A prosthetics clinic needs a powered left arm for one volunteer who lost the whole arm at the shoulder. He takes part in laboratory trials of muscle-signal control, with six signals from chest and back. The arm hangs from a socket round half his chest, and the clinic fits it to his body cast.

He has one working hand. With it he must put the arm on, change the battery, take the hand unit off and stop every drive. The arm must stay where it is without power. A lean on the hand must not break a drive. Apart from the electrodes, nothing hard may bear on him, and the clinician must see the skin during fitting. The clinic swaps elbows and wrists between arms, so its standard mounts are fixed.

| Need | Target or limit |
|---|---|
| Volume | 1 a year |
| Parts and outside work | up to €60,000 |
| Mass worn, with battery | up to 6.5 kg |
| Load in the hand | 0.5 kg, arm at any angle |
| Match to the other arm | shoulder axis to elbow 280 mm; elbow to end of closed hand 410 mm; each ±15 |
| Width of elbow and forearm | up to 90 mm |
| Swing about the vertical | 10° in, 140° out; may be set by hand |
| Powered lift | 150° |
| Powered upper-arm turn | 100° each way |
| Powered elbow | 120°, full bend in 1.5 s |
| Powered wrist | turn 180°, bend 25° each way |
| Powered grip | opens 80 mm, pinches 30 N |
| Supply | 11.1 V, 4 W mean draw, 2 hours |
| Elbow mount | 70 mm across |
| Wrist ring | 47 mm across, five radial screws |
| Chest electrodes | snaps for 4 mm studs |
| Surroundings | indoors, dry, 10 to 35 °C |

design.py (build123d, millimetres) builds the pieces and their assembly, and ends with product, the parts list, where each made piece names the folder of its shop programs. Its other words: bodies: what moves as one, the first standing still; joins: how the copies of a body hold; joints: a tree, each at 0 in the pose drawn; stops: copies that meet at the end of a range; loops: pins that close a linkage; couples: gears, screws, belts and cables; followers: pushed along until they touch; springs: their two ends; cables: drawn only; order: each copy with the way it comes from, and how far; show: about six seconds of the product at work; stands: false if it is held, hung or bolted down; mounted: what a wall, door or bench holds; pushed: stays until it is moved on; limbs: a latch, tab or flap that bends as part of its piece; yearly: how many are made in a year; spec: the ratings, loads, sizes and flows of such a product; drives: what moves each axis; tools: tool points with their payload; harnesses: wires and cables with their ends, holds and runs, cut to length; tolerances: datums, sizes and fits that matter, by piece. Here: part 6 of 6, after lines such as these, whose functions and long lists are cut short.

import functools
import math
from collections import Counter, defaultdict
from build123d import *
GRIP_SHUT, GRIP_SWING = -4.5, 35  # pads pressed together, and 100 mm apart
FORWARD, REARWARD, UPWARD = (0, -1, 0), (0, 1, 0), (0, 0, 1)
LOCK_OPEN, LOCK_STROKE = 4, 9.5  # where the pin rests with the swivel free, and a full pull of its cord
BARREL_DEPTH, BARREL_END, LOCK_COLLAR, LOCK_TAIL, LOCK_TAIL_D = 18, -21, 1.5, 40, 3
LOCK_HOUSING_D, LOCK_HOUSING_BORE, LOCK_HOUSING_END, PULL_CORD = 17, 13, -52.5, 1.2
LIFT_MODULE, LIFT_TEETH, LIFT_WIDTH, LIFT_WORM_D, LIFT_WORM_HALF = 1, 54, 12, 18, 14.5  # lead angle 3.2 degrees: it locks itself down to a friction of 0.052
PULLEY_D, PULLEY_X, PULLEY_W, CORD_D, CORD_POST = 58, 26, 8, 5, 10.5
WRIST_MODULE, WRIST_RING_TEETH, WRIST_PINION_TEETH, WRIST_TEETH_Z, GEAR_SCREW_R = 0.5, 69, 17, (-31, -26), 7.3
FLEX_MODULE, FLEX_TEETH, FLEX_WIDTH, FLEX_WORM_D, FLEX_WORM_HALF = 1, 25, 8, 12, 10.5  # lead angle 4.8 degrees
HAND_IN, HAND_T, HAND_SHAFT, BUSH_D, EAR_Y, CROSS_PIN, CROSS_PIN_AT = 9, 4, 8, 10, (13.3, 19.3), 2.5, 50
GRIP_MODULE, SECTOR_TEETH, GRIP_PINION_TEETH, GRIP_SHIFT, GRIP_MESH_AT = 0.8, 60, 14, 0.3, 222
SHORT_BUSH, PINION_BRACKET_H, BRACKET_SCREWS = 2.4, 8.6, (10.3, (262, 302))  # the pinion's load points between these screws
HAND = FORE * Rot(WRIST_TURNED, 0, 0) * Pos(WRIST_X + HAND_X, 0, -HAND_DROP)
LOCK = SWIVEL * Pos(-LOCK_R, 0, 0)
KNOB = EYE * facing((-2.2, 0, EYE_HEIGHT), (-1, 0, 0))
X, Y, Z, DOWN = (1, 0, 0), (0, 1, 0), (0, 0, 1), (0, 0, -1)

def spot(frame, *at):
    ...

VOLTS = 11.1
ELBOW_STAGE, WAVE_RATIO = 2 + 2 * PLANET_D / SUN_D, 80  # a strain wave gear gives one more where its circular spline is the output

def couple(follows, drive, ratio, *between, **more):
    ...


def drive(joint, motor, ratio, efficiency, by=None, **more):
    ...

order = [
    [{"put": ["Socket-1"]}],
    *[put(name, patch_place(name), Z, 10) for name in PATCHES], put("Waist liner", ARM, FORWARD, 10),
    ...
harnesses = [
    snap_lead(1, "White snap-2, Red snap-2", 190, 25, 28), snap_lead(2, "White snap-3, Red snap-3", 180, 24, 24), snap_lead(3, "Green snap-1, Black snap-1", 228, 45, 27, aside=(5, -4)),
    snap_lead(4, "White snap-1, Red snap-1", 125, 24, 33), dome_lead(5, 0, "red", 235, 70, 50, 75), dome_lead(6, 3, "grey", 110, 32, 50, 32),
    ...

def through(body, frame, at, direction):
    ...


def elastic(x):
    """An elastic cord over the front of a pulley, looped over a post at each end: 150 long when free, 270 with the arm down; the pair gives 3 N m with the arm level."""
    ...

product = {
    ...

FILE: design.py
    "couples": [couple("shoulder worm", "shoulder lift", LIFT_TEETH, "Shoulder worm-1", "Shoulder worm wheel-1"),
                couple("rotator wave", "humeral rotation", WAVE_RATIO + 1, "Rotator wave generator-1", "Rotator circular spline-1", unit=True),
                couple("elbow wave", "elbow", -WAVE_RATIO, "Elbow wave generator-1", "Elbow flexspline-1", unit=True),
                couple("elbow rotor", "elbow wave", ELBOW_STAGE, "Sun gear-1", "Planet carrier-1", unit=True),
                couple("wrist pinion", "wrist rotation", WRIST_RING_TEETH / WRIST_PINION_TEETH, "Wrist pinion-1", "Wrist ring gear-1"),
                couple("flexion worm", "wrist flexion", -FLEX_TEETH, "Flexion worm-1", "Flexion worm wheel-1"),
                couple("grip pinion", "grip", -SECTOR_TEETH / GRIP_PINION_TEETH, "Grip pinion-1", "Finger sector-1")],
    "followers": [{"joint": "lock cam", "between": ["Lock cam-1", "Cam pin-1"], "pushed": True}],
    "drives": [drive("shoulder lift", "Shoulder", LIFT_TEETH, 0.35, brake=True),
               drive("humeral rotation", "Rotator", WAVE_RATIO + 1, 0.68, brake=True),
               drive("elbow", "Elbow", ELBOW_STAGE * WAVE_RATIO, 0.68, "Elbow stator, Elbow rotor", brake=True),
               drive("wrist rotation", "Wrist", WRIST_RING_TEETH / WRIST_PINION_TEETH, 0.94),
               drive("wrist flexion", "Flexion", FLEX_TEETH, 0.42, brake=True),
               drive("grip", "Grip", SECTOR_TEETH / GRIP_PINION_TEETH, 0.94, brake=True)],  # the tips pinch with 45 N, and with 65 N at the current limit
    "tools": [{"on": "Thumb side plate-1", "at": spot(HAND, 85, -15, -30), "payload_kg": 0.5}],
    "harnesses": harnesses,
    # Rails: 11.1 V, 15 A from the battery (blade contacts, battery lead, fuse F1, switch Q1), and 3 A of it by fuse F2 to the wrist board;
    # 5 V, 0.1 A from U2 of the main board (amplifiers, pads and Hall sensors), and from U2 of the wrist board. Each driver reports its current to its controller.
    # Shoulder motor 2.9 A: main U3; rotator motor 1.9 A: main U4; both by trunk, jumper board and their leads. Elbow motor 5 A and its Hall sensors: main U6 to U8 and J3, by the elbow motor lead.
    # Grip motor 1.9 A: main U5, by wrist link, slip ring, coaxial plug and hand harness. Flexion motor 1.5 A: wrist U3, the same way. Wrist motor 1.1 A: wrist U4.
    # Electrodes: by their leads to the amplifiers, then by jumper board and trunk to the main controller; the rocker likewise; the force pads go on by the wrist link.
    # The worms, the clutches and the back-lock hold without power. SW1 and the stop button (trunk, jumper board, controls harness) lie in a 4 mA loop that keeps Q1 on:
    # each cuts all drives, as does a broken wire or one that is chafed through to the frame. The controller reads the loop too, and then stops its pulses.
    "cables": [elastic(PULLEY_X), elastic(-PULLEY_X),
               {"d": PULL_CORD, "finish": "red plastic", "through": [through("lock pin", LOCK, (0, 0, 2.2 - LOCK_TAIL), DOWN), through("socket", LOCK, (0, 0, LOCK_HOUSING_END + 1), DOWN),
                                                                    through("socket", LOCK, (-1, -5, LOCK_HOUSING_END - 2), FORWARD), through("socket", KNOB, (0, 0, -4), Z), through("socket", KNOB, (0, 0, 13), Z)]}],
    "tolerances": {"together": [["Elbow case", "Drive sleeve"]],
                   **{name: {"features": [{"at": [(BUSH_D + 0.03) / 2, 0, SHORT_BUSH / 2], "size": "js6"}]} for name in ("Hand bush", "Pinion bush")}},
    "order": sum(order, []),
    "show": [{"move": {"lock": 7}, "seconds": 0.2, "steady": True},
             {"move": {"lock": LOCK_STROKE, "grip": 12, "wrist rotation": -27}, "seconds": 0.5, "steady": True},
             {"move": {"lock": LOCK_OPEN, "grip": GRIP_SWING, "wrist rotation": -80}, "seconds": 1, "steady": True},
             {"move": {"swivel": 30, "shoulder lift": 42, "humeral rotation": 30, "elbow": -40}, "seconds": 1.7},
             {"move": {"grip": 15, "wrist flexion": 15}, "seconds": 0.8},
             {"move": {"shoulder lift": 60, "humeral rotation": -10, "elbow": 35, "wrist flexion": -15}, "seconds": 1.2},
             {"move": {"swivel": 0, "shoulder lift": 38, "humeral rotation": 15, "elbow": 0, "wrist flexion": 0, "grip": GRIP_SWING}, "seconds": 1},
             {"move": {"lock": 7, "shoulder lift": 34}, "seconds": 0.2, "steady": True},
             {"move": {"lock": LOCK_STROKE, "shoulder lift": 23, "wrist rotation": -53, "grip": 23}, "seconds": 0.5, "steady": True},
             {"move": {"lock": LOCK_OPEN, "shoulder lift": 0, "humeral rotation": 0, "wrist rotation": 0, "grip": 0}, "seconds": 1, "steady": True},
             {"move": {"lock": 0}, "seconds": 0.2}],
    "stands": False,
    "mounted": ["Socket-1"],  # strapped to the wearer's chest
    # watts is the mean draw as it is worn, with the drives mostly at rest: the 12.2 Wh pack lasts two to three hours. The six motors are rated 102 W together; the elbow alone draws 48 W.
    "spec": {"grams": 5750, "volts": VOLTS, "watts": 4, "run_hours": 2},
}
